**To:** design team
**Subject:** Kick-off, camera quadcopter with propeller guards

Our retail customers want a ready-to-fly camera quadcopter for beginners. It should take pictures in gardens and parks, hold its position by satellite and survive the odd touch against a wall. We plan 50,000 a year.

**Cost.** Factory cost must stay under 40 euros, battery included, handset excluded.

**Size and mass.** Ready to fly, it fits in 560 × 560 × 220 mm and weighs no more than 700 g.

**Flight.**
- Four rotors, each giving 2.7 N at full throttle.
- Ten minutes of hover on one charge, drawing 63 W.
- A life of 100 flights.

**Battery.** It must charge on our existing two-cell, 7.4 V charger, which ends in a three-way JST XH balance plug. The user changes the battery outdoors, without tools.

**Camera.**
- It sends live pictures to a phone and records on a microSD card that fingers can remove.
- The view must be adjustable from level to straight down. Nobody has asked to change it in flight.
- Rotor vibration must not show in the picture.
- At every camera angle, at least 25 mm stays free between the camera and flat ground.

**Navigation.** The compass must stay usable at full throttle.

**Knocks.**
- The guards must keep the blades off a flat, upright wall, whichever way the craft drifts into it, at a light touch.
- A hard landing can put 60 N on one foot.

**Environment.** Dry weather, 0 to 40 °C, with grass and some dust. No rain.

Layout, drive, materials, processes and suppliers are open. Please show where each choice helps the cost aim, and tell me early if a target is at risk.

---

## What ten minutes in the air asks for

63 W at 7.4 V is 8.5 A. Ten minutes take 8.5 × 10/60 = 1.42 Ah, so I choose a two-cell pack of 1,600 mAh, which weighs 82 g. It is too small: stopping at 80% of the charge, it gives nine minutes.

My mass budget is 530 g, but large shells could bring it to about 600 g. I size the rotors for 600 g, or 1.47 N each in hover. The other load cases are 2.7 N up at each rotor and 60 N on one foot.

## Large propellers on small motors

A 212 mm propeller sweeps 0.0353 m². At 1.47 N the air goes down at 4.1 m/s, so the shaft needs 1.47 × 4.1/0.65 = 9.3 W, taking 65% rotor efficiency. At 4,450 rpm that is 20 mN·m.

A brushed 180-size motor gives 8.3 mN·m at 4.8 A. One 55:11 gear stage makes this 8.3 × 5 × 0.9 = 37 mN·m. At the 3 A that the motor bears continuously, the rotor gets 22 mN·m. At 700 g, hover would need 20 × 700/600 = 23 mN·m, so 600 g is my own ceiling.

| Choice | Alternative | Why it loses |
|---|---|---|
| 212 mm propeller | 240 mm, which fills the 560 mm limit | Hover at 3,470 rpm takes 22.6 mN·m, over the 22 that this motor gives through a 5:1 stage |
| | 140 mm | 14 W a shaft instead of 9.3 |
| Geared brushed motor | The same motor, direct | 8.3 mN·m against the 20 needed |
| | Brushless motors | 24 power switches instead of 4; works against the cost aim |
| Compass on a mast | Under the hood | About 15 mm from the supply leads instead of 50 |
| Battery through the tail | Through the belly | The camera mount is in the way |
| Camera tilted by hand | Servo | Adds cost and mass for a function nobody asked for |

The rotors stand 250 mm apart, which leaves 38 mm between the propeller circles.

## Keeping gear and shaft in line

One moulded frame holds motor and rotor shaft, so a single tool sets their 13.2 mm centre distance. Two 3 × 7 × 3 bearings lie 20 mm apart. The shaft slides into them; a shoulder rests on the upper one, and a pressed brass collar takes the 2.7 N of lift under the lower one.

The tooth force is 37/11 = 3.4 N. At the tip of one tooth, 3.2 mm wide and 0.77 mm thick at its root, it makes 6 × 3.4 × 0.9/(3.2 × 0.77²) = 10 MPa, before the notch at its sharp root. At 4,450 rpm, 100 flights load each tooth 4.5 million times, so its fatigue strength when warm has to be worked out before release. The 11-tooth pinion is shifted outward by 0.3 module to limit undercut.

## Two shells instead of a frame

Tube arms would need clamps and a separate body. At 50,000 a year I let two ABS shells form body, arms and pods together. Lift at the arm's root is about 2.7 N × 0.12 m = 0.32 N·m, or 13 N of pull across the arm's 25 mm depth. Fourteen screws close the seam. Two bosses amidships locate the shells; the rest have more play, for unequal shrinkage.

## A battery that connects only one way

The pack measures 34 × 97 × 16 mm and slides into a bay 34.4 mm wide. Floor rails fit rebates in the pack and stop it if it is upside down. The tail door hangs on moulded pins and latches with a moulded spring. The charging socket is in the pack's back.

## The compass and 19 amps

At full power the motors draw 4 × 4.8 = 19 A. Supply leads 6 mm apart make about 100 µT at 15 mm, more than the earth's field of some 50 µT. At 50 mm they make 9 µT. A pin, a key and an offset screw hole let mast, dome and receiver fit only one way round.

## A steady camera that clears the ground

Four hollow silicone balls carry the camera. At an estimated 0.3 to 0.4 N/mm each under about 34 g, it bounces at 30 to 35 Hz; the rotors turn at 74 Hz.

A disc spring presses the tilt joint with 80 N. Two faces at 3 mm radius and friction of 0.3 hold about 145 mN·m; the camera needs under 10. Moulded stops lie at level and straight down. At about 18° below level the cradle's front corner comes lowest, 29 mm above the ground.

## Guards and legs

Each guard's rim reaches 126.4 mm from the rotor axis, the blade 106 mm. The rim spans 49° either side of the diagonal. A flat wall never faces more than 45° away from a diagonal, so the rim always touches first. Three slender spokes in PP bend rather than crack when warm. Plain PP turns brittle near 0 °C, so the grade must be an impact copolymer, proved by cold knocks.

The legs are open channels with side walls of 2.1 mm over most of their length. Their feet stand on a 173 mm square.

## Materials and processes

At this volume nearly every piece is moulded, which also serves the cost aim.

| Pieces | Material | Process | What it asks of the shape |
|---|---|---|---|
| Two shells | ABS | Injection moulding | Parting at the seam, 1.3 mm walls, drafted bosses |
| Pod covers and cups | ABS | Injection moulding | Slides for vents and windows |
| Tray, door, legs, mast, dome, camera case and mounts | ABS | Injection moulding | Open hollows; slides for the tilt lugs |
| Propellers | ABS | Injection moulding | A mould for each hand; 0.5 mm trailing edge |
| Spinners | ABS | Injection moulding, chrome plating | Plain round form |
| Eyes, lamp lenses | PC | Injection moulding | Flanges behind the shell |
| Motor frames | PA6-GF30 | Injection moulding | Bores along the pull |
| Main gears | Acetal | Injection moulding | Gate on the hub |
| Pinions, collars | Brass | Turning; pinions hobbed | Made from bar |
| Rotor shafts | Stainless steel | Cold heading, grinding, milling, tapping | Flange formed in heading |
| Guards | PP | Injection moulding | Parting along the dished spokes |
| Feet | TPE | Injection moulding | Parting at the widest circle |
| Dampers | Silicone | Pressed in a mould | Stripped off a bulbed core |
| Battery pad | Foam | Die cutting | Flat outline |
| Flight and lamp boards | FR4 | Etching, reflow | Flat outline |

Motors, bearings, battery, satellite receiver, camera module, video sender, switch, connectors and screws are bought.

## Leads inside the arms

Motor and lamp leads run through the hollow arms to plugs on the flight board. The receiver's six-core lead runs down the mast. The camera's lead loops from a belly socket to the side of its case, which leaves it free to tilt.

## Assembly and repair

Switch, lamps and the four pre-assembled drives go into the lower shell, then the main gears. Board, tray and power socket follow as one unit. After the leads are plugged in and the door is laid in its notches, the upper shell closes with its mast already fitted. Pod covers, cups, legs, camera, propellers and guards follow.

A propeller change takes one spinner and one screw. A motor change without soldering is slow: propellers, pod cups and legs come off before the 14 shell screws.

## Check against the brief

| Target | Verdict |
|---|---|
| 50,000 a year | Met in the choice of processes |
| 40 euros | Open: not costed, so pieces, moulds and assembly must be priced before release; brushed motors, four switches, hand tilt and moulded pieces serve it |
| 560 × 560 × 220 mm | Met: 503 × 503 × 196 |
| 700 g | 530 g budgeted, perhaps 600, before the larger pack and stiffer spokes; to be weighed |
| 2.7 N a rotor | Missed at 7.4 V: it takes all of the motor's 37 mN·m and 30,250 of its 30,400 rpm. That leaves 0.03 V for losses, and the motor leads in an arm alone lose about 0.08 V. Each rotor needs a more powerful motor, chosen once the voltage lost in pack and leads at 19 A is worked out, and then a thrust test; any mass it adds must come off the shells too |
| 63 W hover | To be tested: 37 W at the shafts/(0.9 × 0.7) + 3 W for electronics = 62 W at 600 g. The larger pack can make that 620 g and 65 W, a miss, unless the shells lose as much |
| Ten minutes | Missed: ten minutes use 89% of the charge, and stopping at 80% gives nine. Ten need 1.42/0.8 = 1.78 Ah, and a pack wears, so it must grow to 2,000 mAh, which adds about 20 g and needs a larger bay. At the same length and width the pack would be about 16 × 2,000/1,600 = 20 mm high and pass the seam, where the door hangs, so bay, door and flight board have to be laid out anew, and the flight time tested |
| 100 flights | To be tested: 17 hours on the brushes |
| 7.4 V charger, XH plug | Met: two cells and a three-way XH socket |
| Battery change without tools | Met: finger latch, hinged door and pull tab |
| Phone picture | To be tested |
| Card removable by hand | Met: its mouth is in the case's underside, where the cradle is open |
| Level to straight down | Met: stops at 0 and 90° |
| No visible vibration | To be tested |
| 25 mm under the camera | Met: 29 mm at the worst angle |
| Position held by satellite | To be tested in flight; receiver and compass are fitted |
| Compass at full throttle | To be tested: 9 µT across a level earth field of 20 µT can turn the heading by 24°, so the supply leads must lie closer together or the software correct for motor current |
| Blades off a flat wall | Met in geometry, by 20 mm when level; contact to be tested |
| 60 N on a foot | To be tested; I estimate that the leg yields near 80 N |
| Dry, 0 to 40 °C, dust | To be tested; pods are vented and unsealed |

The weak spots are my own trade-offs. About 4 N upward on a rim may bend a guard into the blades: slender spokes save mass but suit only light touches. A hand that lifts the craft by one rim can put 5.9 N on it at 600 g, and a broken blade can fly at someone. The guards miss that load. The spokes must be stiff enough to keep themselves and the rim clear of the blades under it; their depth has to be worked out and tested, and will add mass. The guard's root, where one screw and a 1.9 mm band take 5.9 N × 0.115 m = 0.68 N·m, has to be worked out with them. Hover torque is within a tenth of the motor's continuous limit, so every gram above 600 counts. At 620 g hover would also take 65 W, over your 63, so the shells must lose whatever the larger pack and stiffer spokes add beyond 600 g. With the shells as they are, those two changes would miss the 63 W. Where the 1.3 mm walls can be thinner without weakening the arms has to be worked out; the model's shells have not been lightened yet.

The model that follows still has the slender spokes, the 1,600 mAh pack and the 180-size motors. All three hold up its release: the spokes because a blade could hurt someone, the pack because you asked for ten minutes, the motors because you asked for 2.7 N a rotor.

design.py (build123d, millimetres) builds the pieces and their assembly, and ends with product, the parts list, where each made piece names the folder of its shop programs. Its other words: bodies: what moves as one, the first standing still; joins: how the copies of a body hold; joints: a tree, each at 0 in the pose drawn; after: joints that move first; holds_by: the pair that keeps a setting, or hand, or load; stops: copies that meet at the end of a range; couples: gears, screws, belts and cables; cables: drawn only; order: each copy with the way it comes from, and how far; show: about six seconds of the product at work; comes_out: pulls right out; limbs: a latch, tab or flap that bends as part of its piece; yearly: how many are made in a year; spec: the ratings, loads, sizes and flows of such a product; drives: what moves each axis; balances: it walks, flies, swims or balances; tolerances: datums, sizes and fits that matter, by piece. Part 1 of 3:

FILE: design.py
"""Camera quadcopter with GPS mast and propeller guards. The nose points to -y; millimetres and degrees.

Pieces of an arm are built in the arm's frame: x points outward, and the origin lies on the floor under the rotor axis.
"""

import math
from functools import cache

from build123d import *


# Layout
ROTOR_PITCH = 250
REACH = ROTOR_PITCH / math.sqrt(2)
ARM_ANGLES = (-135, -45, 45, 135)
BLADE_ANGLES = (121, 63, -32, 45)
SEAM_Z = 129
WALL = 1.3
THIN_WALL = 1.1
DRAFT = 1
BOSS_DRAFT = 0.6
OVERRUN = 0.6
PLAY = 0.1
LEAD_IN = 0.3

# Thread-forming screws of 2 mm and their bosses
PILOT_D, CLEAR_D, WELL_D = 1.6, 2.3, 4.3
BOSS_D, WELL_BOSS_D = 4.1, 6.6
SPIGOT, WELL_FLOOR = 1, 1.4
SMALL_PILOT_D, SMALL_CLEAR_D, SMALL_WELL_D, SMALL_BOSS_D, SMALL_WELL_BOSS_D = 1.35, 2, 3.6, 3.6, 5.8  # screws of 1.7 mm

# Canopy: y, half width at the seam, then x and z of the flank's top, the ridge, the groove and the hood's edge, and the hood's crown
CANOPY = [
    (-82, 30, 28, 130.5, 16, 131, 13, 130.5, 11, 131.5, 0.3),
    (-70, 32, 28, 138.5, 16, 139, 13, 137.5, 11, 139, 0.5),
    (-55, 33, 28, 144.5, 18.5, 145.5, 15.5, 143, 13, 145, 0.9),
    (-35, 35, 29, 147.5, 23, 149.5, 20, 147, 17.5, 149.5, 1.5),
    (-8, 40, 31, 150, 26.5, 153, 24, 150.5, 22, 152.5, 2.8),
    (20, 47, 31, 152, 24.5, 156, 21, 151.5, 18.5, 153.5, 2.6),
    (40, 52, 28, 154, 20.5, 158, 14, 149.5, 10, 150.5, 0.5),
    (64, 35, 20.5, 157, 15, 160.5, 10.5, 148, 7, 148.5, 0.2),
    (78, 27, 18, 149, 14.5, 151, 11, 143, 7, 143.5, 0.2),
]
CANOPY_BOWS = (0.01, 0.03, 0, 0)
NOSE_Y, TAIL_Y = -82, 76
NOSE_HALF = 11.5
CHEEK_ANGLE, CHEEK_LEAN, JAW_LEAN = 48, 32, 30
NOSE_LEAN, TAIL_LEAN = 4, 6

# Belly: y, half width at the seam, half width and height of the underside
BELLY = [(-82, 30, 28, 126.5), (-70, 32, 26, 123), (-55, 33, 25, 116.5), (-35, 35, 27, 106), (-8, 40, 29, 105),
         (20, 47, 28, 105), (40, 52, 27, 105), (64, 35, 24, 105), (78, 27, 22, 105)]
BELLY_Z = 109
FLOOR_Z = BELLY_Z + WALL

# The two arms of a side are one wing: y, then x of the inner seam, of the ridge's (or keel's) two edges and of the outer seam, and its height
WING_TOP = [(0, 4, 19, 27, 48, 148), (14, 4, 20, 28, 50, 147.5), (29, 8, 25, 34, 56, 145.5), (44, 17, 39, 48, 65, 143.5), (56, 30, 51.5, 60, 74, 142),
            (68, 48, 64, 72, 84.5, 141), (82, 65.5, 78, 86, 98.5, 140.5), (100, 83.5, 96, 104, 116.5, 140.5), (118, 101.5, 114, 122, 134.5, 140.5)]
KEEL_Z = 115.5
WING_KEEL = [(0, 4, 14, 41, 48, 111), (14, 4, 15, 42, 50, 111), (29, 8, 20, 46, 56, 111), (44, 17, 33, 56, 65, 111.5), (56, 30, 46, 66, 74, 114),
             (68, 48, 59, 77, 84.5, KEEL_Z), (82, 65.5, 73, 91, 98.5, KEEL_Z), (100, 83.5, 91, 109, 116.5, KEEL_Z), (118, 101.5, 109, 127, 134.5, KEEL_Z)]
WING_BOWS = (0.04, 0.08, 0.04)

# Pod: height, radius of its round outer end, length of its tail toward the fuselage, offset of its centre
POD_SEAM = (SEAM_Z, 19, 60, 0)
POD_PEAK = (145.5, 16, 37, 0)
POD_FOOT = (114, 16.8, 39, 0)
CUP_BOTTOM = (83, 7.7, 9, 5)
COVER_TOP = (147, 15.7, 30.5, 0)
TAIL_FULLNESS = 0.7
DECK_Z = 143
COVER_TAIL = 32
SKIRT_Z, SKIRT_TOP_X, SKIRT_FOOT_X = 132, -8, 3
DECK_OPENING = [(-6, 12.5), (-14, 11), (-19, 5)]
POD_VENTS_X, POD_VENT_W, POD_VENT_Z = (-15, -21.5, -28), 1.6, (131.5, 140.5)
SEAM_VENT_X, SEAM_VENT_W, SEAM_VENT_H = -35, 4, 3
COVER_VENTS_X, COVER_VENT_W, COVER_VENT_Z = (5, 8, 11), 1.4, (134.5, 143)
COVER_SCREW_X, COVER_BOSS_H, COVER_HOLE_D, COVER_EDGE = -25.5, 6, 10.8, 0.8
CUP_WINDOW = [(-3, 102), (-27.5, 111.5), (-10.5, 93.5)]
CUP_FRAME, PANEL_RISE = [(1.5, 102), (1.8, 115), (-32.5, 115), (-10.5, 91)], 0.45  # a raised frame round the window
POD_PANEL = [(-10, 131.2), (-32, 131.2), (-32, 128), (-10.4, 115.5)]  # a raised panel under the vents
SKIRT_FLARE_D, SKIRT_FLARE_H = 38.8, 2.2
CUP_SLOT_Z, CUP_SLOT_W = (87, 104), (6, 8.5)
CUP_SCREWS, CUP_FLUTE_Z = [(5.5, 9.3), (5.5, -9.3)], 103

# Screws that close the shells, and ribs that tie their bosses to the arm's walls
ARM_SCREWS_X, SHELL_PILOT_DEPTH = (-31, -88), 10
RIB_T, RIB_SPAN, RIB_GAP = 0.9, 32, (123.5, 133)  # the leads pass between these heights
BODY_SCREWS = [(x * hand, y) for x, y in ((8, -53), (35, 0), (23, 59)) for hand in (1, -1)]
LOCATING_SCREWS, LOCATING_PLAY = BODY_SCREWS[2:4], 0.2  # the two spigots amidships locate the shells
SHELL_PLAY, SHELL_CLEAR_D = 0.4, 2.4  # the other sockets and the screws' holes leave room for unequal shrinkage

# Drive: a 180 can motor turns the rotor shaft through one spur stage
MODULE, PINION_TEETH, GEAR_TEETH, TOOTH_SHIFT, BACKLASH = 0.4, 11, 55, 0.3, 0.05
GEAR_RATIO = GEAR_TEETH / PINION_TEETH
MOTOR_X = -MODULE * (PINION_TEETH + GEAR_TEETH) / 2
MOTOR_D, MOTOR_FLATS, MOTOR_L, MOTOR_BOSS_D, MOTOR_SHAFT_D, MOTOR_SHAFT_L, MOTOR_HOLES = 20.4, 15.4, 32.1, 6.15, 2, 7.3, 12  # FK-180
MOTOR_SCREWS, MOTOR_TAP_DEPTH = [(0, MOTOR_HOLES / 2), (0, -MOTOR_HOLES / 2)], 3.5
MOTOR_LIP_W, MOTOR_LIP_H = 8, 2.8
ARMATURE_D, COMMUTATOR_D = 12.6, 5
MOTOR_Z, FRAME_T = 138, 2
FRAME_TOP_Z = MOTOR_Z + FRAME_T
FRAME_FEET, FRAME_FOOT_Z = [(-2.5, 11.2), (-2.5, -11.2)], 124
FRAME_FIN, FRAME_RIB, FRAME_RIB_SHIFT = (11, 1.2), (23, 1), 5  # each foot's fin stands on a rib of the pod, so the frame can't rock
BEARING_BORE, BEARING_RACE_D, BEARING_D, BEARING_W = 3, 4.3, 7, 3
TUBE_D, TUBE_BORE, TUBE_FOOT_Z = 9.2, 5.8, 117
SHAFT_D, SHAFT_FOOT_Z, SHAFT_TOP_Z, SHAFT_FLAT, SHAFT_FLAT_Z = 4, 113, 155, 1.5, 141.6
SHAFT_TAP_DEPTH, SHAFT_DRILL_DEPTH = 5.5, 7
SHAFT_SHOULDER_D, SHAFT_FLANGE_D, SHAFT_FLANGE_T, JOURNAL_PLAY = 4.2, 6.6, 1.2, 0.01
COLLAR_D, COLLAR_L, COLLAR_NOSE_D, COLLAR_NOSE_L = 6, 3.5, 4.2, 0.6
GEAR_FACE, GEAR_WEB, GEAR_RIM_D, GEAR_HUB_D, GEAR_HUB_L = 3.2, 1.2, 17.6, 7.6, 6  # the propeller clamps the hub on the shaft's flange
GEAR_HOLES, GEAR_HOLE_D, GEAR_HOLE_CIRCLE = 5, 3, 12.2
PINION_Z, PINION_FACE = 141.2, 4
PRESS, GEAR_PRESS = 0.04, 0.02
GEAR_GATE_D, PROPELLER_GATE_D, GATE_SCAR = 1.2, 2, 0.2

# Propeller: radius, leading and trailing edge from the blade's axis, blade angle, thickness, height of the axis
BLADE = [(4.5, 3.5, -3.5, 24, 3, 156.5), (13, 6.5, -9, 21, 2.3, 156.2), (25, 8, -13, 19, 1.9, 156.3),
         (42, 8.5, -12.5, 18, 1.7, 156.8), (72, 7, -9.5, 15, 1.4, 158), (106, 5.5, -6, 12, 1.3, 159.5)]
BLADE_NOSE, BLADE_TAIL, BLADE_CAMBER = 0.1, 0.5, 0.03  # the parting's land on the round nose, and the thinnest trailing edge that fills
BLADE_FORM = [(0, 0, 1), (0.25, 2.1, 1.2), (0.95, 0.5, 1)]  # the section's control points, as shares of chord, camber and thickness
BLADE_RIB = [(5, 3.3, 3.6), (19, 0.3, 0.9)]  # a pointed rib on the blade's root: radius, half width, height over the blade's axis
NECK_D, NECK_Z, HUB_D, HUB_Z, HUB_WAIST_Z, HUB_TOP_Z = 9.4, SHAFT_FLAT_Z + GEAR_HUB_L, 13.5, 152, 156.5, 160.5
HUB_WELL_D, HUB_FLOOR, HUB_SPIGOT_D, HUB_SPIGOT_H = 8.6, 1.5, 11.2, 2.6
HUB_PLAY, HUB_BORE_Z, HUB_SCREW_HEAD = 0.1, SHAFT_TOP_Z + 0.3, (6, 0.5)
NAIL_NOTCH = (4.5, 1)  # width and height
HUB_LANDS, HUB_FLANK_D, HUB_FLANK_DEPTH = 3, 12.5, 0.25
SPINNER_TIP_Z, SPINNER_PRESS, SPINNER_BAND = 176, 0.1, [-0.05, 0.05]

# Guard
GUARD_R, GUARD_SPREAD, GUARD_RIM_W, GUARD_SPOKE_W, GUARD_T = 125, 49, 2.8, 4.3, 4.7
GUARD_CORNER, GUARD_BLEND, GUARD_EDGE = 7, 4.5, 0.9
GUARD_PATH = [(15, 128.3), (70, 133), (GUARD_R, 147.3)]
GUARD_BAND_Z, GUARD_BAND_T, GUARD_BAND_SPREAD = (124.6, 132), 1.9, 62
GUARD_SCREW_X, TONGUE_W = 9.6, 14

# Leg: height, its inner and outer face from the fuselage's centre, half width
LEG = [(10, 118, 127, 4.7), (24, 113.5, 122.5, 4.7), (41, 105.5, 114.5, 4.9), (59, 95, 105, 5.3), (72, 84, 97, 5.9),
       (81, 73, 91, 6.4), (89, 60, 85, 6.8), (97, 50, 78, 7), (105, 47.5, 70, 6.8)]
LEG_TOP_Z, LEG_FOOT_Z = LEG[-1][0], LEG[0][0]
LEG_WALLS, LEG_FACE, LEG_FLANGE = [(10, 2.2), (24, 2.1), (66, 2.1), (88, 1.5), (105, 1.4)], 3.7, 2.5  # height and side wall
LEG_RECESS_Z, LEG_RECESS_HALF, LEG_RECESS_DEPTH = (26, 101), (1.7, 2.9), 1.9
LEG_PAD_X, LEG_PAD_HALF, LEG_PAD_DRAFT = (47 - REACH, 71 - REACH), 7, 8
LEG_SCREWS, LEG_KEY_X, LEG_KEY = [(53 - REACH, 0), (64 - REACH, 0)], 58.5 - REACH, (3, 4, 1.2)
LEG_RIB_T, LEG_RIB_OVER = 1, 2.5  # ribs tie the legs' bosses to the walls of their pads
FOOT_X, PEG_D, PEG_Z = 122.5 - REACH, 7.4, 3.6
FOOT_D, FOOT_RIM_Z, FOOT_TOP_D = 22, 2.6, 11
FOOT_PRESS, FOOT_BARB, FOOT_BARB_Z = 0.4, 0.2, 7.5  # a barbed ring in the socket grips the peg

# Arm lamp
LAMP_X, LAMP_L, LAMP_W, LAMP_BOTTOM_Z, LAMP_SEAT_Z = -63, 27, 7.4, 114, 117.2
LAMP_BOARD = (30, 7.4, 1)
LAMP_BOARD_Z = LAMP_SEAT_Z + THIN_WALL
LAMP_PINS, LAMP_PIN_D = [(LAMP_X - 4, 0), (LAMP_X + 12, 0)], 2.2
LAMP_BED = ((LAMP_X - 18, LAMP_X + 17), (-8, 8))

# Eye: x and z of its corners, seen from the front
EYE = [(16.2, 131.6), (28, 133), (27.6, 141), (24.8, 143), (16.8, 138)]
EYE_FLANGE, EYE_FLANGE_DEPTH = 0.7, WALL + 0.05
EYE_LED, EYE_SOCKET_Y, LED_D = (22.5, 136.8), -51, 3

# Battery, its tray and its door
BATTERY, BATTERY_TAB, BATTERY_FRONT_Y = (34, 97, 16), (14, 1, 12), -27.8
BATTERY_REBATE, CHARGE_SOCKET, CHARGE_SOCKET_X = (3, 1.8), (5.8, 7, 9.9), 11.5  # for a JST XH balance plug, 3 ways
BAY_HALF, TRAY_Y, TRAY_FLANGE_Z = 17.2, (-35.8, 68.3), 116
BAY_FLARE, BAY_FLARE_L = 0.9, 4.5
RAIL_X, RAIL_Y, RAIL_H = (14.3, 15.3), (-24, 66), 1.4  # the rails lie in the pack's rebates, and stop it if it is upside down
TRAY_ROOF_Z = FLOOR_Z + BATTERY[2] + 0.4
TRAY_TOP_Z = TRAY_ROOF_Z + THIN_WALL
TRAY_SCREWS = [(x * hand, y) for x, y in ((14.5, -39.5), (22.5, 39)) for hand in (1, -1)]  # clear of the flight board
TRAY_EAR_W, TRAY_TAB_W, TRAY_WINDOWS = 6, 8, [(0, 26, 28), (25, 14, 14), (48, 22, 20)]  # y, width and length
DOOR_Y, DOOR_T, DOOR_HALF, DOOR_PIN_L, DOOR_SWING = 71.3, 2, 18, 2.2, 91
DOOR_AXIS_Z, DOOR_FOOT_Z = SEAM_Z - DOOR_T / 2 - PLAY, FLOOR_Z + 0.3
DOOR_GRIPS, DOOR_GRIP, DOOR_GRIP_PITCH, DOOR_GRIP_Z = 3, (24, 1.1), 2.4, 119.4
JAMB_X, JAMB_Y, JAMB = DOOR_HALF + 1.4, DOOR_Y + 2.5, (4, 10.4)
LATCH_X, LATCH_H, LATCH_LEDGE, LATCH_TAB, LATCH_SLOT, LATCH_SWING = (-12, 10), 2.1, 2.4, 4, 1.9, 4.3
BOLT_X, BOLT_DEPTH, BOLT_TIP = (5, 10), 0.8, 0.6
BELLY_VENTS, BELLY_VENT, BELLY_HOLE_D = [(x, y) for x in (-8, 8) for y in range(30, 56, 5)], (11, 2), 6
SWITCH_AT, SWITCH_BODY, SWITCH_KNOB, SWITCH_KNOB_L, SWITCH_TRAVEL = (24.6, 28), (5.8, 10.6, 5.6), 2.5, 5, 3
SWITCH_TAGS, SWITCH_TAG_L = [(1, k * SWITCH_TRAVEL) for k in (1, 0, -1)], 2.5  # SS-12: on (aft), common, and off, which stays free
POWER_PLUG, POWER_PLUG_NOSE = (10.2, 13, 5.2), 6  # XT30
POWER_SOCKET_Y, POWER_STOP = BATTERY_FRONT_Y - POWER_PLUG[1], (2, 4)
POWER_FLANGE, POWER_FLANGE_Y, POWER_FORK_H = (15.2, 1.6), BATTERY_FRONT_Y - 3.6, 4
BATTERY_PAD, BATTERY_PAD_CORNER, BATTERY_PAD_Z = (24, 8, 8), 2, 121.5

# Flight board and its sockets
BOARD, BOARD_POST_Z = (50, 68, 1.6), 132.2
BOARD_SCREWS = [(x * hand, y) for x, y in ((13, -22), (11, 22)) for hand in (1, -1)]  # the board fits one way round
GROMMET_D, GROMMET_NECK_D, GROMMET_LIP = 5.6, 3.6, 1.1
BOARD_Z = BOARD_POST_Z + GROMMET_LIP
BOARD_TOP_Z = BOARD_Z + BOARD[2]
# Side-entry sockets (Molex Micro-Fit 3.0, JST PH, JST SH): pitch, width beyond the pins, depth, height, how far the plug goes in and stands out
MICRO_FIT, PH, SH = (3, 6.65, 9.9, 5.6, 7, 7), (2, 3.9, 7.6, 4.8, 5, 2.5), (1, 3, 4.3, 2.9, 3, 2)
MICRO_FIT_PEG_D, MICRO_FIT_PEG_BACK = 3, 4.6
BELLY_SOCKET_AT, BELLY_SOCKET_WAYS = (-23.5, 19), 4  # the camera plugs in here from outside
BELLY_SOCKET = (PH[3], PH[0] * (BELLY_SOCKET_WAYS - 1) + PH[1])
BELLY_FLANGE, POCKET_H, POCKET_WALL = 1, 3, 1.2
MOTOR_SOCKET_Y, LAMP_SOCKET_Y, EYE_SOCKET_X = 11, 22, 8
CAMERA_SOCKET_X, GPS_SOCKET_X, SWITCH_SOCKET_X, GPS_SOCKET_BACK = -11, 0, 11, 0.8
POWER_PADS, POWER_HOLE_D, AERIAL_PAD = [(3, 21), (-3, 21)], 2.15, (0, -31)
LAMP_PADS = [(-10.6, 1.3), (-10.6, -1.3)]

# Mast and dome
MAST_Y, MAST_FOOT_Z, MAST_BLOCK, MAST_BLOCK_Z = 48, 152.4, (15, 22), 163
MAST_POST, MAST_TOP_Z, MAST_BORE, MAST_HOLE_D, MAST_SCREW_Y = (10.4, 13), 185.7, (6.4, 9), 10, 7.7  # the GPS plug passes both holes
MAST_PIN, MAST_PIN_D, MAST_KEY = (5.7, 6), 1.8, (2.4, 1.5)  # pin and key let mast and dome fit one way round
MAST_SCREWS = [(0, MAST_SCREW_Y), (0, -MAST_SCREW_Y)]
DOME_D, DOME_Z, DOME_RISE, DOME_DROP = 50, 188.6, 7.4, 5.4
GPS_D, GPS_T, GPS_SINK, GPS_PATCH, GPS_PATCH_CORNER = 40, 1, 0.4, (25, 4), 2
GPS_HOLE_CIRCLE, GPS_HOLE_ANGLES = 34, (0, 100, 180, 270)  # one hole is offset, to clock the compass

# Camera mount
MOUNT_Y, MOUNT_PLATE, MOUNT_Z = -15, (52, 55), 102.5
MOUNT_SCREWS = [(22.5 * hand, MOUNT_Y + 24 * hand) for hand in (1, -1)]  # in two corners, clear of all that hangs below
MOUNT_WINDOW, MOUNT_WINDOW_PITCH = (8, 15), (12, 20)
DAMPERS = [(x, MOUNT_Y + y) for x in (-17, 17) for y in (-16, 16)]
DAMPER_D, DAMPER_H, DAMPER_NECK_D, DAMPER_HEAD_D, DAMPER_HEAD_H, DAMPER_BORE = 12.5, 7, 7, 9.4, 1.6, 5.4
DAMPER_WALL = 0.6  # in silicone of 30 Shore A the camera bounces at 30 Hz, well under the rotors' 74 Hz
PLATE_T, PLATE_RING_D, PLATE_WAIST, PLATE_BLEND = 1.6, 15, (34, 16), 10
PLATE_Z = MOUNT_Z - DAMPER_H - PLATE_T
PIVOT_Z, PIVOT_HOLE_D, STEM_HALF, LUG_R, TILT_RANGE = 79, 3.2, 3.8, 4.5, 90  # for M3
STEM_COLLAR, STEM_COLLAR_H = (11, 12.4), 5
DISC_SPRING_D, DISC_SPRING_T, DISC_SPRING_H = 8, 0.3, 0.42  # 0.55 high when free; as fitted it presses the lugs with 80 N
SENDER, SENDER_AT = (22, 18, 8), (17, MOUNT_Y)

# Camera
CAMERA_W, CAMERA_H, CAMERA_Z = 52, 35, 50.5
CAMERA_FRONT_Y, CAMERA_SEAM_Y, CAMERA_BACK_Y = -30, -20, -12
LENS_AT, LENS_RING_D, LENS_RING_H, LENS_D = (12.5, 4.5), (21, 16), 4, 9
CAMERA_VENTS, CAMERA_VENT_AT, CAMERA_VENT, CAMERA_VENT_PITCH = 4, (-12, 6), (11, 1.2), 4
BUTTON_AT, BUTTON_D = (-11.5, -9), 8
CAMERA_SCREWS, CAMERA_BOARD = [(-21, 12.5), (21, -12.5)], (47, 30, 1)
CARD_HOLDER = (15, 15, 1.8)  # push-push, for a microSD card; its mouth lies in the case's wall, so the card stands out
CAMERA_LEAD_D, RELIEF_NECK_D, RELIEF_D, RELIEF_L = 1.8, 2.8, 3.8, 2
CRADLE_T, CRADLE_BAND_Y, CRADLE_TONGUE_W, CRADLE_TONGUE_GAP, CRADLE_BARB = 1.5, -19.5, 11, 0.5, 0.6
RUNNER_X, RUNNER_W, SADDLE_W = 22.9, 3, 44


# ---------------------------------------------------------------- forms that several pieces share

def slope(angle):
    return math.tan(math.radians(angle))


def blend(rows, at):
    """The row at this station, on curves that pass through the given rows and never overshoot them."""
    k = max(i for i in range(len(rows) - 1) if rows[i][0] <= at or i == 0)
    rates = [[(v - u) / (b[0] - a[0]) for u, v in zip(a, b)] for a, b in zip(rows, rows[1:])]
    ways = [rates[0], *([2 * p * q / (p + q) if p * q > 0 else 0 for p, q in zip(a, b)] for a, b in zip(rates, rates[1:])), rates[-1]]
    h = rows[k + 1][0] - rows[k][0]
    t = (at - rows[k][0]) / h
    return [(1 + 2 * t) * (1 - t) ** 2 * a + t * (1 - t) ** 2 * h * p + t * t * (3 - 2 * t) * b + t * t * (t - 1) * h * q
            for a, b, p, q in zip(rows[k], rows[k + 1], ways[k], ways[k + 1])]


def steps(start, end, count):
    return [start + (end - start) * k / (count - 1) for k in range(count)]


def crowded_steps(start, end, count):
    """Stations that crowd toward both ends: a loft through them doesn't wave."""
    return [start + (end - start) * (1 - math.cos(a)) / 2 for a in steps(0, math.pi, count)]


def creased_section(outline, rows, y, wall, side):
    """A section across y that runs from seam to seam through the outline's corners, one wall further in. side: 1 above the seam, -1 below."""
    corners, bows = outline(blend(rows, y))
    ahead, behind = outline(blend(rows, y + 0.5))[0], outline(blend(rows, y - 0.5))[0]
    corners = [Vector(x, y, z) for x, z in corners]
    drift = [Vector(a[0] - b[0], 0, a[1] - b[1]) for a, b in zip(ahead, behind)]
    along = [(b - a).normalized() for a, b in zip(corners, corners[1:])]
    normals = [Vector(t.Z, 0, -t.X) * side for t in along]
    depths = [wall * math.hypot(1, n.dot(a + b) / 2) for n, a, b in zip(normals, drift, drift[1:])]
    moved = [corners[0] - normals[0] * depths[0]]
    for corner, n, m, d, e in zip(corners[1:], normals, normals[1:], depths, depths[1:]):
        mean, half = (n + m) / 2, (n - m) / 2
        moved.append(corner - mean * ((d + e) / 2 / mean.dot(mean)) - half * ((d - e) / 2 / (half.dot(half) + 0.03)))
    moved.append(corners[-1] - normals[-1] * depths[-1])
    for end in (0, -1):
        moved[end] += along[end] * ((SEAM_Z - side * OVERRUN - moved[end].Z) / along[end].Z)
    edges = [Edge.make_bezier(a, (a + b) / 2 + n * (2 * bow * (b - a).length), b) for a, b, n, bow in zip(moved, moved[1:], normals, bows)]
    return Wire([*edges, Edge.make_line(moved[-1], moved[0])])


def canopy_outline(row):
    _, half, *rest, crown = row
    right = [(half, SEAM_Z), *zip(rest[::2], rest[1::2])]
    return right + [(-x, z) for x, z in right[::-1]], (*CANOPY_BOWS, crown / (2 * right[-1][0]), *CANOPY_BOWS[::-1])


def belly_outline(row):
    _, half, low_half, z = row
    return [(half, SEAM_Z), (low_half, z), (-low_half, z), (-half, SEAM_Z)], (0.03, 0, 0.03)


def wing_outline(row):
    _, inner, ridge_in, ridge_out, outer, z = row
    bows = WING_BOWS if z > SEAM_Z else (WING_BOWS[0], 0, WING_BOWS[2])
    return [(outer, SEAM_Z), (ridge_out, z), (ridge_in, z), (inner, SEAM_Z)], bows


def facet(point, heading, lean, wall=0.0):
    """A plane through a point of the seam that faces the heading and leans back by lean (forward below the seam, if negative), one wall further in."""
    a, b = math.radians(heading), math.radians(lean)
    normal = Vector(math.cos(a) * math.cos(b), math.sin(a) * math.cos(b), math.sin(b))
    return Plane(Vector(*point, SEAM_Z) - normal * wall, x_dir=(-math.sin(a), math.cos(a), 0), z_dir=normal)


def cheek(hand, wall=0.0, lean=CHEEK_LEAN):
    return facet((hand * NOSE_HALF, NOSE_Y), -90 + hand * CHEEK_ANGLE, lean, wall)


def fuselage(side, wall):
    outline, rows = (canopy_outline, CANOPY) if side > 0 else (belly_outline, BELLY)
    with BuildPart() as body:
        add(Solid.make_loft([creased_section(outline, rows, y, wall, side) for y in crowded_steps(NOSE_Y + 2 * wall - 0.3, rows[-1][0], 19)]))
        for hand in (1, -1):
            split(bisect_by=cheek(hand, wall, CHEEK_LEAN if side > 0 else -JAW_LEAN), keep=Keep.BOTTOM)
        if not wall:
            split(bisect_by=facet((0, NOSE_Y), -90, side * NOSE_LEAN), keep=Keep.BOTTOM)
        split(bisect_by=facet((0, TAIL_Y), 90, side * TAIL_LEAN, wall), keep=Keep.BOTTOM)
        if side < 0:
            split(bisect_by=Plane.XY.offset(BELLY_Z + wall))
    return body.part


def wing(side, wall):
    half = WING_TOP if side > 0 else WING_KEEL
    rows = [(-y, *rest) for y, *rest in half[:0:-1]] + half
    return Solid.make_loft([creased_section(wing_outline, rows, y, wall, side) for y in steps(rows[0][0], rows[-1][0], 25)])


def pod_row(low, high, z, wall=0.0):
    """Radius, tail and centre of a pod's wall at height z, one wall further in."""
    lean = [(b - a) / (high[0] - low[0]) for a, b in zip(low[1:], high[1:])]
    radius, tail, centre = (a + k * (z - low[0]) for a, k in zip(low[1:], lean))
    return z, radius - wall * math.hypot(1, lean[0]), tail - wall * math.hypot(1.4, lean[1] - lean[2]), centre


def pod_section(z, radius, tail, centre):
    tip, knee = (centre - tail, 0, z), centre - TAIL_FULLNESS * tail
    left, right = (centre, radius, z), (centre, -radius, z)
    return Wire([Edge.make_three_point_arc(right, (centre + radius, 0, z), left),
                 Edge.make_bezier(left, (knee, radius, z), tip), Edge.make_bezier(tip, (knee, -radius, z), right)])


def pod(low, high, z0, z1, wall=0.0):
    return Solid.make_loft([pod_section(*pod_row(low, high, z, wall)) for z in (z0, z1)], ruled=True)


def turned(*profile):
    """A solid of revolution about z through (diameter, z) corners."""
    return Solid.revolve(Face(Wire.make_polygon([(d / 2, 0, z) for d, z in profile])), 360, Axis.Z)


def post(d, tip_z, root_z, draft=BOSS_DRAFT):
    """A round boss, or the pin that cores one: d across at its tip, and wider by its draft toward the root."""
    return turned((0, tip_z), (d, tip_z), (d + 2 * slope(draft) * abs(root_z - tip_z), root_z), (0, root_z))


def bore(d, mouth_z, end_z, draft=0.0):
    """A hole with a lead-in at its mouth, d across half-way down."""
    way, more = math.copysign(LEAD_IN, end_z - mouth_z), slope(draft) * abs(end_z - mouth_z)
    return turned((0, mouth_z - way), (d + more + 4 * LEAD_IN, mouth_z - way), (d + more, mouth_z + way), (d - more, end_z), (0, end_z))


def pilot(mouth_z, end_z, d=PILOT_D):
    """The cored hole that a screw forms its thread in."""
    return bore(d, mouth_z, end_z, BOSS_DRAFT)


def well(seat_z, mouth_z, through_z, d=WELL_D, hole=CLEAR_D):
    """The counterbore that a screw's head lies in, and the hole for its shank."""
    return turned((0, mouth_z), (d + 2 * slope(BOSS_DRAFT) * abs(mouth_z - seat_z), mouth_z), (d, seat_z), (hole, seat_z), (hole, through_z), (0, through_z))


def slab(xs, ys, zs):
    low, high = zip(*(sorted(pair) for pair in (xs, ys, zs)))
    return Solid.make_box(*(b - a for a, b in zip(low, high)), Plane(low))


def plinth(width, depth, z0, z1, draft=DRAFT, corner=0.0):
    """A block about the z axis, width x depth at z0, that narrows by its draft toward z1 (or widens, if the draft is negative)."""
    def outline(z):
        less = slope(draft) * abs(z - z0)
        edge = Wire.make_rect(width - 2 * less, depth - 2 * less, Plane.XY.offset(z))
        return edge.fillet_2d(corner - less, edge.vertices()) if corner else edge
    return Solid.make_loft([outline(z0), outline(z1)], ruled=True)


def across(corners, y0, y1):
    """A prism along y through (x, z) corners."""
    return Solid.extrude(Face(Wire.make_polygon([(x, y0, z) for x, z in corners])), (0, y1 - y0, 0))


def at(places, *shapes):
    return [Pos(*place) * shape for place in places for shape in shapes]


ARMS = [Rot(0, 0, angle) * Pos(REACH, 0, 0) for angle in ARM_ANGLES]


def on_arms(*shapes):
    return [arm * shape for arm in ARMS for shape in shapes]


SHELL_SCREWS = BODY_SCREWS + [tuple((arm * Pos(x, 0)).position)[:2] for arm in ARMS for x in ARM_SCREWS_X]


def pod_panels(side):
    """The part of a pod's two raised panels that lies on one shell."""
    low, high = (POD_SEAM, POD_PEAK) if side > 0 else (POD_FOOT, POD_SEAM)
    with BuildPart() as panels:
        add(pod(low, high, SEAM_Z - side * OVERRUN, POD_VENT_Z[0] if side > 0 else POD_FOOT[0], -PANEL_RISE))
        add(across(POD_PANEL, -25, 25), mode=Mode.INTERSECT)
    return panels.part


@cache
def skin(side, wall=0.0):
    """Fuselage, wings and pods of one shell as one solid; with a wall, the room inside it."""
    with BuildPart() as body:
        add(fuselage(side, wall))
        right = wing(side, wall)
        add([right, right.rotate(Axis.Z, 180)])
        if side > 0:
            mast_seat = plinth(MAST_BLOCK[0] + 2 - 2 * wall, MAST_BLOCK[1] + 4 - 2 * wall, MAST_FOOT_Z - wall, MAST_FOOT_Z - 8, -5)
            add([Pos(0, MAST_Y) * mast_seat, *on_arms(pod(POD_SEAM, POD_PEAK, SEAM_Z - 2 * OVERRUN, DECK_Z - wall if wall else POD_PEAK[0], wall))])
        else:
            inner, outer = LEG_PAD_X
            leg_pad = plinth(outer - inner - 1.8 * wall, 2 * LEG_PAD_HALF - 1.8 * wall, LEG_TOP_Z + wall, SEAM_Z - 12, -LEG_PAD_DRAFT, 3 - wall)
            add(on_arms(pod(POD_FOOT, POD_SEAM, POD_FOOT[0] + wall, SEAM_Z + 2 * OVERRUN, wall), Pos((inner + outer) / 2, 0) * leg_pad))
        if not wall:
            add(on_arms(pod_panels(side)))
            split(bisect_by=Plane.XY.offset(SEAM_Z), keep=Keep.TOP if side > 0 else Keep.BOTTOM)
    return body.part


def leg_section(z, inner, outer, half, side_wall=0.0, face_wall=0.0):
    """The leg's D section at height z; with walls, the channel inside it."""
    taper = 0.2 * half / (outer - inner - 2.4)
    back, front = inner - REACH - 2 * bool(side_wall), outer - REACH - face_wall
    shoulder = front - (1.2 if side_wall else 2.4)
    wide, narrow = (half - side_wall - taper * (x - inner + REACH) for x in (back, shoulder))
    nose = shoulder + (front - shoulder) * 4 / 3
    return Wire([Edge.make_line((back, -wide, z), (shoulder, -narrow, z)),
                 Edge.make_bezier((shoulder, -narrow, z), (nose, -0.85 * narrow, z), (nose, 0.85 * narrow, z), (shoulder, narrow, z)),
                 Edge.make_line((shoulder, narrow, z), (back, wide, z)), Edge.make_line((back, wide, z), (back, -wide, z))])


# ---------------------------------------------------------------- shells

def skirt_cut():
    """What the pod cover takes the place of: all above the deck, and the outer end down to the skirt's foot."""
    above, beyond = DECK_Z + 6, POD_SEAM[1] + 4
    corners = [(-COVER_TAIL - 1, above), (-COVER_TAIL - 0.4, DECK_Z), (SKIRT_TOP_X, DECK_Z), (SKIRT_FOOT_X, SKIRT_Z), (beyond, SKIRT_Z), (beyond, above)]
    return across(corners, -beyond, beyond)


def deck_opening():
    corners = DECK_OPENING + [(x, -y) for x, y in DECK_OPENING[::-1]]
    return Solid.extrude(Face(Wire.make_polygon([(x, y, DECK_Z - WALL - 0.5) for x, y in corners])), (0, 0, 4))


def pod_vents():
    return [slab((x - POD_VENT_W / 2, x + POD_VENT_W / 2), (8 * hand, 21 * hand), POD_VENT_Z) for x in POD_VENTS_X for hand in (1, -1)]


def seam_vents():
    width = (SEAM_VENT_X - SEAM_VENT_W / 2, SEAM_VENT_X + SEAM_VENT_W / 2)
    return [slab(width, (8 * hand, 18 * hand), (SEAM_Z - 1, SEAM_Z + SEAM_VENT_H)) for hand in (1, -1)]


def arm_rib(tip_z, root_z):
    return Pos(ARM_SCREWS_X[1], 0) * plinth(RIB_T, RIB_SPAN, tip_z, root_z, -BOSS_DRAFT)


def eye_outline(hand, wall, grow):
    """The eye's outline, grown by grow, as it falls from the front on the cheek, one wall further in."""
    with BuildSketch(Plane.XZ.offset(-NOSE_Y)) as outline:
        Polygon(*[(hand * x, z) for x, z in EYE[::hand]], align=None)
        offset(amount=grow, kind=Kind.INTERSECTION)
        fillet(outline.vertices(), 0.8 + grow)
    prism = Solid.extrude(outline.sketch.face(), (0, -NOSE_Y, 0))
    return prism.split(cheek(hand, wall)).faces().sort_by(Axis(cheek(hand).origin, cheek(hand).z_dir))[0].outer_wire()


def eye_plate(hand, front, back):
    """A plate in the eye's shape between two outlines, each given by its wall and growth."""
    return Solid.make_loft([eye_outline(hand, *front), eye_outline(hand, *back)], ruled=True)


def eye_window(hand):
    return eye_plate(hand, (-0.3, 1.2 * PLAY), (WALL + 0.3, 0.6 * PLAY))


def make_upper_shell():
    spigot_z, lamp_top, over_all = SEAM_Z - SPIGOT, LAMP_BOARD_Z + LAMP_BOARD[2], MAST_BLOCK_Z

    # screw bosses, arm ribs, pins that hold the lamp boards down and two ribs that cap the door's pins
    bosses = at(SHELL_SCREWS, post(BOSS_D, spigot_z - 1, over_all)) + on_arms(Pos(COVER_SCREW_X, 0) * post(BOSS_D, DECK_Z - COVER_BOSS_H, DECK_Z))
    ribs = on_arms(arm_rib(RIB_GAP[1], DECK_Z))
    lamp_pins = on_arms(*at(LAMP_PINS, post(LAMP_PIN_D, lamp_top, DECK_Z)))
    door_caps = at([(hand * (DOOR_HALF + 2), JAMB_Y) for hand in (1, -1)], plinth(THIN_WALL, 9, SEAM_Z - 1, over_all, -BOSS_DRAFT))
    with BuildPart() as room:
        add(skin(1, WALL))
        add(bosses + ribs + lamp_pins + door_caps, mode=Mode.SUBTRACT)

    # each boss ends in a spigot, and the two amidships locate the shell
    spigot = turned((0, spigot_z), (BOSS_D - 2 * LEAD_IN, spigot_z), (BOSS_D, spigot_z + LEAD_IN), (BOSS_D, SEAM_Z + 1), (0, SEAM_Z + 1))
    pilots = at(SHELL_SCREWS, pilot(spigot_z, spigot_z + SHELL_PILOT_DEPTH))
    through_seat = (MAST_FOOT_Z - 3, MAST_FOOT_Z + 1, 0)
    mast_holes = at([(0, MAST_Y)], post(MAST_HOLE_D, *through_seat), *at(MAST_SCREWS, post(CLEAR_D, *through_seat)),
                    Pos(*MAST_PIN) * post(MAST_PIN_D + 2 * PLAY, *through_seat))
    with BuildPart() as shell:
        add(skin(1))
        add(room.part, mode=Mode.SUBTRACT)
        add(at(SHELL_SCREWS, spigot) + on_arms(*at(LAMP_PINS, post(LAMP_PIN_D, lamp_top, SEAM_Z))))
        add([*on_arms(skirt_cut(), *pod_vents(), *seam_vents()), eye_window(1), eye_window(-1), *pilots, *mast_holes], mode=Mode.SUBTRACT)
        add(on_arms(deck_opening(), Pos(COVER_SCREW_X, 0) * pilot(DECK_Z, DECK_Z - COVER_BOSS_H - 1)), mode=Mode.SUBTRACT)
    return shell.part


def stadium(length, width, z0, z1, draft=0.0):
    return plinth(length, width, z0, z1, draft, width / 2 - 0.4)


def motor_opening():
    """The way through a pod's floor for the motor, its leads and the shaft's collar."""
    with BuildPart() as opening:
        with BuildSketch(Plane.XY.offset(POD_FOOT[0] - 1)):
            with Locations((MOTOR_X, 0)):
                Circle(MOTOR_D / 2 + 0.5)
                Rectangle(MOTOR_FLATS + 1, MOTOR_D + 2, mode=Mode.INTERSECT)
            with Locations((-10.5, 0)):
                SlotOverall(30, 9)
        extrude(amount=WALL + 1.3)
    return opening.part


def door_opening():
    depth = 10
    return Pos(0, DOOR_Y - DOOR_T / 2 - PLAY / 2 + depth / 2) * plinth(2 * (DOOR_HALF + 2 * PLAY), depth, FLOOR_Z, SEAM_Z + 2, -BOSS_DRAFT)


def tongue_notch():
    return slab((13.6, 22), (-TONGUE_W / 2 - PLAY, TONGUE_W / 2 + PLAY), (GUARD_BAND_Z[0], SEAM_Z + 2))


SHELL_SEAT_Z = SEAM_Z - SPIGOT - WELL_FLOOR
GUARD_SEAT_Z = GUARD_BAND_Z[0] - 1.6
CUP_BOSS_Z, LEG_BOSS_Z = POD_FOOT[0] + 6, LEG_TOP_Z + 7


def pocket(width, length, height=POCKET_H):
    """Low walls on the floor round a bought part, with a lead-in."""
    top = FLOOR_Z + height
    with BuildPart() as walls:
        add(plinth(width + 2 * POCKET_WALL, length + 2 * POCKET_WALL, top, BELLY_Z, -DRAFT))
        add([plinth(width + PLAY, length + PLAY, FLOOR_Z - 2, top, 0), plinth(width + PLAY, length + PLAY, top - LEAD_IN, top + LEAD_IN, -40)], mode=Mode.SUBTRACT)
    return walls.part


def leg_ribs():
    """A rib across the pad through each of a leg's two bosses, and one from each boss to the pad's end."""
    top, ribs = LEG_BOSS_Z - 1, []
    for (x, _), end, way in zip(LEG_SCREWS, LEG_PAD_X, (-1, 1)):
        ribs += [Pos(x, 0) * plinth(LEG_RIB_T, 2 * LEG_PAD_HALF + LEG_RIB_OVER, top, LEG_TOP_Z, -BOSS_DRAFT),
                 Pos((x + end + way) / 2, 0) * plinth(abs(end + way - x), LEG_RIB_T, top, LEG_TOP_Z, -BOSS_DRAFT)]
    return ribs


def lower_shell_room():
    """The hollow of the lower shell, with all that stands in it. The inside is."""
    pod_floor = POD_FOOT[0]
    body_bosses = at(SHELL_SCREWS, post(WELL_BOSS_D, SEAM_Z + 2, LEG_TOP_Z)) + at(TRAY_SCREWS + MOUNT_SCREWS, post(BOSS_D + 0.2, TRAY_FLANGE_Z, BELLY_Z))
    arm_bosses = [*at(FRAME_FEET, post(BOSS_D, FRAME_FOOT_Z + SPIGOT, pod_floor), Pos(FRAME_RIB_SHIFT, 0) * plinth(*FRAME_RIB, FRAME_FOOT_Z, pod_floor, -BOSS_DRAFT)),
                  *at(CUP_SCREWS, post(BOSS_D, CUP_BOSS_Z, pod_floor)),
                  Pos(GUARD_SCREW_X, 0) * post(WELL_BOSS_D, GUARD_BAND_Z[0], pod_floor),
                  *at(LEG_SCREWS, post(BOSS_D + 0.2, LEG_BOSS_Z, LEG_TOP_Z)), *leg_ribs()]
    lamp_bed = slab(*LAMP_BED, (KEEL_Z - 1, LAMP_SEAT_Z))
    # two slots take the power socket's flange, and with it the pull of the battery's plug
    slots = pocket(*POWER_FLANGE, POWER_PLUG[2] - 0.6) - plinth(POWER_PLUG[0] + PLAY, POWER_PLUG[1], BELLY_Z - 1, TRAY_FLANGE_Z, 0)
    socket_seat = [Pos(0, POWER_FLANGE_Y) * slots, Pos(0, POWER_SOCKET_Y - POWER_STOP[1] / 2) * plinth(*POWER_STOP, FLOOR_Z + 2.8, BELLY_Z + 0.7, 0)]
    rails = [slab([hand * x for x in RAIL_X], RAIL_Y, (BELLY_Z, FLOOR_Z + RAIL_H)) for hand in (1, -1)]
    jambs = at([(JAMB_X, JAMB_Y), (-JAMB_X, JAMB_Y)], plinth(*JAMB, SEAM_Z + 1, BELLY_Z, -BOSS_DRAFT))
    pockets = [Pos(*SWITCH_AT) * pocket(*SWITCH_BODY[:2]), Pos(*BELLY_SOCKET_AT) * pocket(*BELLY_SOCKET)]
    with BuildPart() as room:
        add(skin(-1, WALL))
        add([*body_bosses, *on_arms(*arm_bosses, lamp_bed, arm_rib(RIB_GAP[0], KEEL_Z)), *socket_seat, *rails, *jambs, *pockets], mode=Mode.SUBTRACT)
    return room.part


def make_lower_shell():
    pod_floor, spigot_z, through_floor = POD_FOOT[0], SEAM_Z - SPIGOT, (BELLY_Z - 1, FLOOR_Z + 1)
    # the holes of the underside
    sockets = [Pos(*place) * bore(BOSS_D + (LOCATING_PLAY if place in LOCATING_SCREWS else SHELL_PLAY), SEAM_Z, spigot_z) for place in SHELL_SCREWS]
    screw_holes = [*at(SHELL_SCREWS, well(SHELL_SEAT_Z, LEG_TOP_Z + 2, spigot_z, hole=SHELL_CLEAR_D)), *sockets,
                   *at(TRAY_SCREWS, pilot(TRAY_FLANGE_Z, FLOOR_Z)),
                   *at(MOUNT_SCREWS, pilot(BELLY_Z, TRAY_FLANGE_Z + 1))]
    arm_holes = [motor_opening(), tongue_notch(),
                 Pos(LAMP_X, 0) * stadium(LAMP_L + 2 * PLAY, LAMP_W + 2 * PLAY, LAMP_BOTTOM_Z - 1, LAMP_SEAT_Z + 0.5),
                 *at(FRAME_FEET, pilot(FRAME_FOOT_Z + SPIGOT, pod_floor + 2)),
                 *at(CUP_SCREWS, pilot(pod_floor - SPIGOT, CUP_BOSS_Z + 1)),
                 Pos(GUARD_SCREW_X, 0) * well(GUARD_SEAT_Z, pod_floor - 1, GUARD_BAND_Z[0] + 1),
                 *at(LEG_SCREWS, pilot(LEG_TOP_Z, LEG_BOSS_Z + 1)),
                 Pos(LEG_KEY_X, 0) * plinth(LEG_KEY[0] + 2 * PLAY, LEG_KEY[1] + 2 * PLAY, LEG_TOP_Z - 1, LEG_TOP_Z + 2, 0)]
    belly_holes = [Pos(*SWITCH_AT) * plinth(SWITCH_KNOB + 0.6, SWITCH_KNOB + SWITCH_TRAVEL + 0.6, *through_floor, 0),
                   Pos(*BELLY_SOCKET_AT) * plinth(*(size + PLAY for size in BELLY_SOCKET), *through_floor, 0),
                   *at(BELLY_VENTS, plinth(*BELLY_VENT, *through_floor, 0)),
                   post(BELLY_HOLE_D, *through_floor, 0)]
    # notches for the door's pins and the slot for its bolt
    reach, door_way = DOOR_HALF + DOOR_PIN_L + 2 * PLAY, (DOOR_Y - DOOR_T / 2 - PLAY, DOOR_Y + DOOR_T / 2 + PLAY)
    pin_notches = slab((-reach, reach), door_way, (DOOR_AXIS_Z - DOOR_T / 2 - PLAY, SEAM_Z + 1))
    bolt_slot = slab((BOLT_X[0] - 0.4, BOLT_X[1] + 0.4), door_way, through_floor)
    room = lower_shell_room()
    with BuildPart() as shell:
        add(skin(-1))
        add(room, mode=Mode.SUBTRACT)
        add(on_arms(*at(CUP_SCREWS, post(BOSS_D, pod_floor - SPIGOT, pod_floor))))
        add([*screw_holes, *on_arms(*arm_holes), door_opening(), *belly_holes], mode=Mode.SUBTRACT)
        add([pin_notches, bolt_slot], mode=Mode.SUBTRACT)
    return shell.part


def eye_lens(hand):
    led_x, led_z = EYE_LED
    seat = LED_D + PLAY
    with BuildPart() as lens:
        add(eye_plate(hand, (-0.2, -0.07), (EYE_FLANGE_DEPTH, -0.01)))
        add(eye_plate(hand, (EYE_FLANGE_DEPTH, EYE_FLANGE), (EYE_FLANGE_DEPTH + THIN_WALL, EYE_FLANGE - 0.05)))
        # a socket behind the lens takes its lamp
        socket = Plane.XZ.offset(-EYE_SOCKET_Y).location * Pos(hand * led_x, led_z)
        add((socket * post(seat + 2, 0, 16, DRAFT)).split(cheek(hand, WALL + 0.5), Keep.BOTTOM))
        add(socket * turned((0, 0), (seat + 2 * LEAD_IN, 0), (seat, LEAD_IN), (seat, 2.7), (seat - 0.4, 6), (0, 6)), mode=Mode.SUBTRACT)
    return lens.part


def make_left_eye():
    return eye_lens(1)


def make_right_eye():
    with BuildPart() as lens:
        add(eye_lens(1))
        mirror(about=Plane.YZ, mode=Mode.REPLACE)
    return lens.part


def make_battery_door():
    """Hangs on two pins."""
    root, tip = LATCH_X
    beam_top = DOOR_FOOT_Z + LATCH_H
    inside, outside = DOOR_Y - DOOR_T / 2, DOOR_Y + DOOR_T / 2
    with BuildPart() as door:
        add(slab((-DOOR_HALF, DOOR_HALF), (inside, outside), (DOOR_FOOT_Z, DOOR_AXIS_Z)))
        with BuildSketch(Plane.YZ):
            with Locations((DOOR_Y, DOOR_AXIS_Z)):
                Circle(DOOR_T / 2)
        extrude(amount=DOOR_HALF + DOOR_PIN_L, both=True)
        # two slots free the beam
        add(slab((root, tip + WALL), (inside, outside), (beam_top, beam_top + LATCH_SLOT)), mode=Mode.SUBTRACT)
        add(slab((tip, tip + WALL), (inside, outside), (DOOR_FOOT_Z, beam_top)), mode=Mode.SUBTRACT)
        # a ledge stiffens the beam against the battery's push
        with BuildSketch(Plane.YZ.offset(-DOOR_HALF)):
            Polygon((outside, DOOR_FOOT_Z), (outside + LATCH_LEDGE, DOOR_FOOT_Z + PLAY), (outside + LATCH_LEDGE, beam_top - PLAY), (outside, beam_top), align=None)
        extrude(amount=DOOR_HALF + BOLT_X[0])
        # the bolt with its ramp, and the finger tab
        with BuildSketch(Plane.YZ.offset(BOLT_X[0])):
            Polygon((inside, DOOR_FOOT_Z), (outside - BOLT_TIP, FLOOR_Z - BOLT_DEPTH), (outside, FLOOR_Z - BOLT_DEPTH), (outside, DOOR_FOOT_Z),
                    (outside + LATCH_TAB, DOOR_FOOT_Z + 2 * PLAY), (outside + LATCH_TAB, beam_top - 2 * PLAY), (outside, beam_top), (inside, beam_top), align=None)
        extrude(amount=BOLT_X[1] - BOLT_X[0])
        with BuildSketch(Plane.XZ.offset(-outside)):
            with Locations((0, DOOR_GRIP_Z)), GridLocations(1, DOOR_GRIP_PITCH, 1, DOOR_GRIPS):
                SlotOverall(*DOOR_GRIP)
        extrude(amount=-0.5)
    return door.part


BAY_FRONT_Y = TRAY_Y[0] + THIN_WALL + 0.1

def bay(wall, front_y, back_y, foot_z):
    """The battery's bay, grown by wall; sides and roof flare at its mouth."""
    def outline(y, flare):
        half, roof = BAY_HALF + wall + flare, TRAY_ROOF_Z + wall + flare
        foot = half + slope(DRAFT) * (roof - foot_z)
        return Wire.make_polygon([(x, y, z) for x, z in ((foot, foot_z), (half, roof), (-half, roof), (-foot, foot_z))])
    throat, beyond = TRAY_Y[1] - BAY_FLARE_L, back_y + 1
    with BuildPart() as room:
        add(Solid.make_loft([outline(front_y - 1, 0), outline(throat, 0), outline(beyond, BAY_FLARE * (beyond - throat) / BAY_FLARE_L)], ruled=True))
        add(Pos(0, (front_y + back_y) / 2) * plinth(3 * BAY_HALF, back_y - front_y, TRAY_FLANGE_Z - 1, SEAM_Z + 2), mode=Mode.INTERSECT)
    return room.part


def battery_tunnel(wall=0.0, back_y=TRAY_Y[1] + 1):
    return bay(wall, BAY_FRONT_Y - PLAY - wall, back_y, TRAY_FLANGE_Z - 1)


def make_battery_tray():
    """Roof, sides and front of the battery bay, as far as the door's jambs."""
    (front_x, front_y), (back_x, back_y) = TRAY_SCREWS[0::2]
    with BuildPart() as tray:
        add(bay(THIN_WALL, *TRAY_Y, TRAY_FLANGE_Z))
        with BuildSketch(Plane.XY.offset(TRAY_FLANGE_Z)):
            with Locations((0, back_y)):
                SlotOverall(2 * back_x + TRAY_EAR_W, TRAY_EAR_W)
            with Locations((front_x, front_y + TRAY_EAR_W / 2), (-front_x, front_y + TRAY_EAR_W / 2)):
                SlotOverall(2 * TRAY_EAR_W, TRAY_EAR_W, rotation=90)
            # two tabs hold the switch and the camera's socket in their pockets
            for x, y in (SWITCH_AT, BELLY_SOCKET_AT):
                with Locations((math.copysign(BAY_HALF, x), y)):
                    Rectangle(2 * (SWITCH_AT[0] - BAY_HALF) - 3, TRAY_TAB_W)
            with Locations(*TRAY_SCREWS):
                Circle(CLEAR_D / 2, mode=Mode.SUBTRACT)
        extrude(amount=WELL_FLOOR)
        add(at(BOARD_SCREWS, post(BOSS_D + 0.2, BOARD_POST_Z, TRAY_ROOF_Z)))
        add(battery_tunnel(), mode=Mode.SUBTRACT)
        # a fork under the front wall carries the power socket, and holds it down in its slots
        half, crown, tip = POWER_PLUG[0] / 2, FLOOR_Z + POWER_PLUG[2], TRAY_FLANGE_Z - POWER_FORK_H
        throat = [(half + LEAD_IN, tip), (half + 0.03, tip + LEAD_IN), (half, crown)]
        with BuildPart():
            add(Pos(0, (TRAY_Y[0] + BAY_FRONT_Y - PLAY) / 2) * plinth(2 * half + 3.6, THIN_WALL - 0.04, TRAY_FLANGE_Z, tip, BOSS_DRAFT))
            add(across(throat + [(-x, z) for x, z in throat[::-1]], *TRAY_Y), mode=Mode.SUBTRACT)
        add(at(BOARD_SCREWS, pilot(BOARD_POST_Z, TRAY_ROOF_Z - 1)), mode=Mode.SUBTRACT)
        with BuildSketch(Plane.XY.offset(TRAY_ROOF_Z)):
            for y, *size in TRAY_WINDOWS:
                with Locations((0, y)):
                    RectangleRounded(*size, 3)
        extrude(amount=THIN_WALL, mode=Mode.SUBTRACT)
    return tray.part


def make_battery_pad():
    """Foam at the front of the bay that cushions the battery."""
    with BuildPart() as pad:
        with BuildSketch():
            RectangleRounded(*BATTERY_PAD[:2], BATTERY_PAD_CORNER)
        extrude(amount=BATTERY_PAD[2])
    return pad.part


def make_flight_board():
    with BuildPart() as board:
        with BuildSketch():
            RectangleRounded(*BOARD[:2], 3)
            with Locations(*BOARD_SCREWS):
                Circle(GROMMET_NECK_D / 2, mode=Mode.SUBTRACT)
            with Locations(*POWER_PADS):
                Circle(POWER_HOLE_D / 2, mode=Mode.SUBTRACT)
            with GridLocations(BOARD[0] - 2 * MICRO_FIT_PEG_BACK, 2 * MOTOR_SOCKET_Y, 2, 2):
                Circle(MICRO_FIT_PEG_D / 2, mode=Mode.SUBTRACT)
        extrude(amount=BOARD[2])
    return board.part


# ---------------------------------------------------------------- pod, drive, rotor, guard and leg

COVER_SEAT = (DECK_Z, pod_row(POD_SEAM, POD_PEAK, DECK_Z)[1], COVER_TAIL, 0)
COVER_SEAT_Z = DECK_Z + WELL_FLOOR


def cover_vents(y0, y1):
    return [slab((x - COVER_VENT_W / 2, x + COVER_VENT_W / 2), (y0, y1), COVER_VENT_Z) for x in COVER_VENTS_X]


def skirt_flare():
    """The lip at the foot of the cover's round end."""
    top = SKIRT_Z + SKIRT_FLARE_H
    top_d = 2 * pod_row(COVER_SEAT, COVER_TOP, top)[1] - 0.2
    return turned((0, SKIRT_Z - 1), (SKIRT_FLARE_D + 0.2, SKIRT_Z - 1), (SKIRT_FLARE_D - 0.1, SKIRT_Z + 0.7), (top_d, top), (0, top))


def make_pod_cover():
    top, below = COVER_TOP[0], DECK_Z - 1
    with BuildPart() as cover:
        add(pod(COVER_SEAT, COVER_TOP, SKIRT_Z - 1, top))
        fillet(cover.edges().group_by(Axis.Z)[-1], COVER_EDGE)
        add(skirt_flare())
        with BuildPart(mode=Mode.SUBTRACT):
            add(pod(COVER_SEAT, COVER_TOP, SKIRT_Z - 2, top - THIN_WALL, WALL))
            # the screw's boss fills the tail
            add([Pos(COVER_SCREW_X, 0) * post(WELL_BOSS_D, below, top), slab((-COVER_TAIL, COVER_SCREW_X - 1.5), (-8, 8), (below, top))], mode=Mode.SUBTRACT)
        add(skirt_cut(), mode=Mode.INTERSECT)
        add([Pos(COVER_SCREW_X, 0) * well(COVER_SEAT_Z, top + 1, below), post(COVER_HOLE_D, DECK_Z, top + 1, 0), *cover_vents(-22, 22)], mode=Mode.SUBTRACT)
    return cover.part


CUP_SEAT_Z = POD_FOOT[0] - SPIGOT - WELL_FLOOR


def cup_slot(reach):
    corners = [(y * w / 2, z) for y, way in ((1, 1), (-1, -1)) for w, z in list(zip(CUP_SLOT_W, CUP_SLOT_Z))[::way]]
    return across(corners, -reach, -CUP_BOTTOM[3]).rotate(Axis.Z, 90)


def cup_flutes(width, top):
    """Each screw's well opens sideways where it runs out through the leaning wall."""
    return [Pos(x, y + math.copysign(4, y)) * plinth(width, width + 8, top, CUP_BOTTOM[0] - 2, -BOSS_DRAFT, width / 2 - 0.3) for x, y in CUP_SCREWS]


def make_pod_cup():
    top, bottom = POD_FOOT[0], CUP_BOTTOM[0]
    with BuildPart() as cup:
        add(pod(CUP_BOTTOM, POD_FOOT, bottom, top))
        add(pod(CUP_BOTTOM, POD_FOOT, bottom, top, -PANEL_RISE) & across(CUP_FRAME, -20, 20))
        with BuildPart(mode=Mode.SUBTRACT):
            add(pod(CUP_BOTTOM, POD_FOOT, bottom - 1, top + 1, THIN_WALL))
            add([*at(CUP_SCREWS, post(WELL_BOSS_D - 0.2, top + 2, CUP_FLUTE_Z)), *cup_flutes(WELL_BOSS_D + 0.6, CUP_FLUTE_Z + THIN_WALL)], mode=Mode.SUBTRACT)
        add([across(CUP_WINDOW, -20, 20), cup_slot(20), *cup_flutes(WELL_D + 0.4, CUP_FLUTE_Z),
             *at(CUP_SCREWS, well(CUP_SEAT_Z, bottom - 1, top - SPIGOT), bore(BOSS_D + PLAY, top, top - SPIGOT))], mode=Mode.SUBTRACT)
    return cup.part


FRAME_SEAT_Z = FRAME_FOOT_Z + SPIGOT + WELL_FLOOR
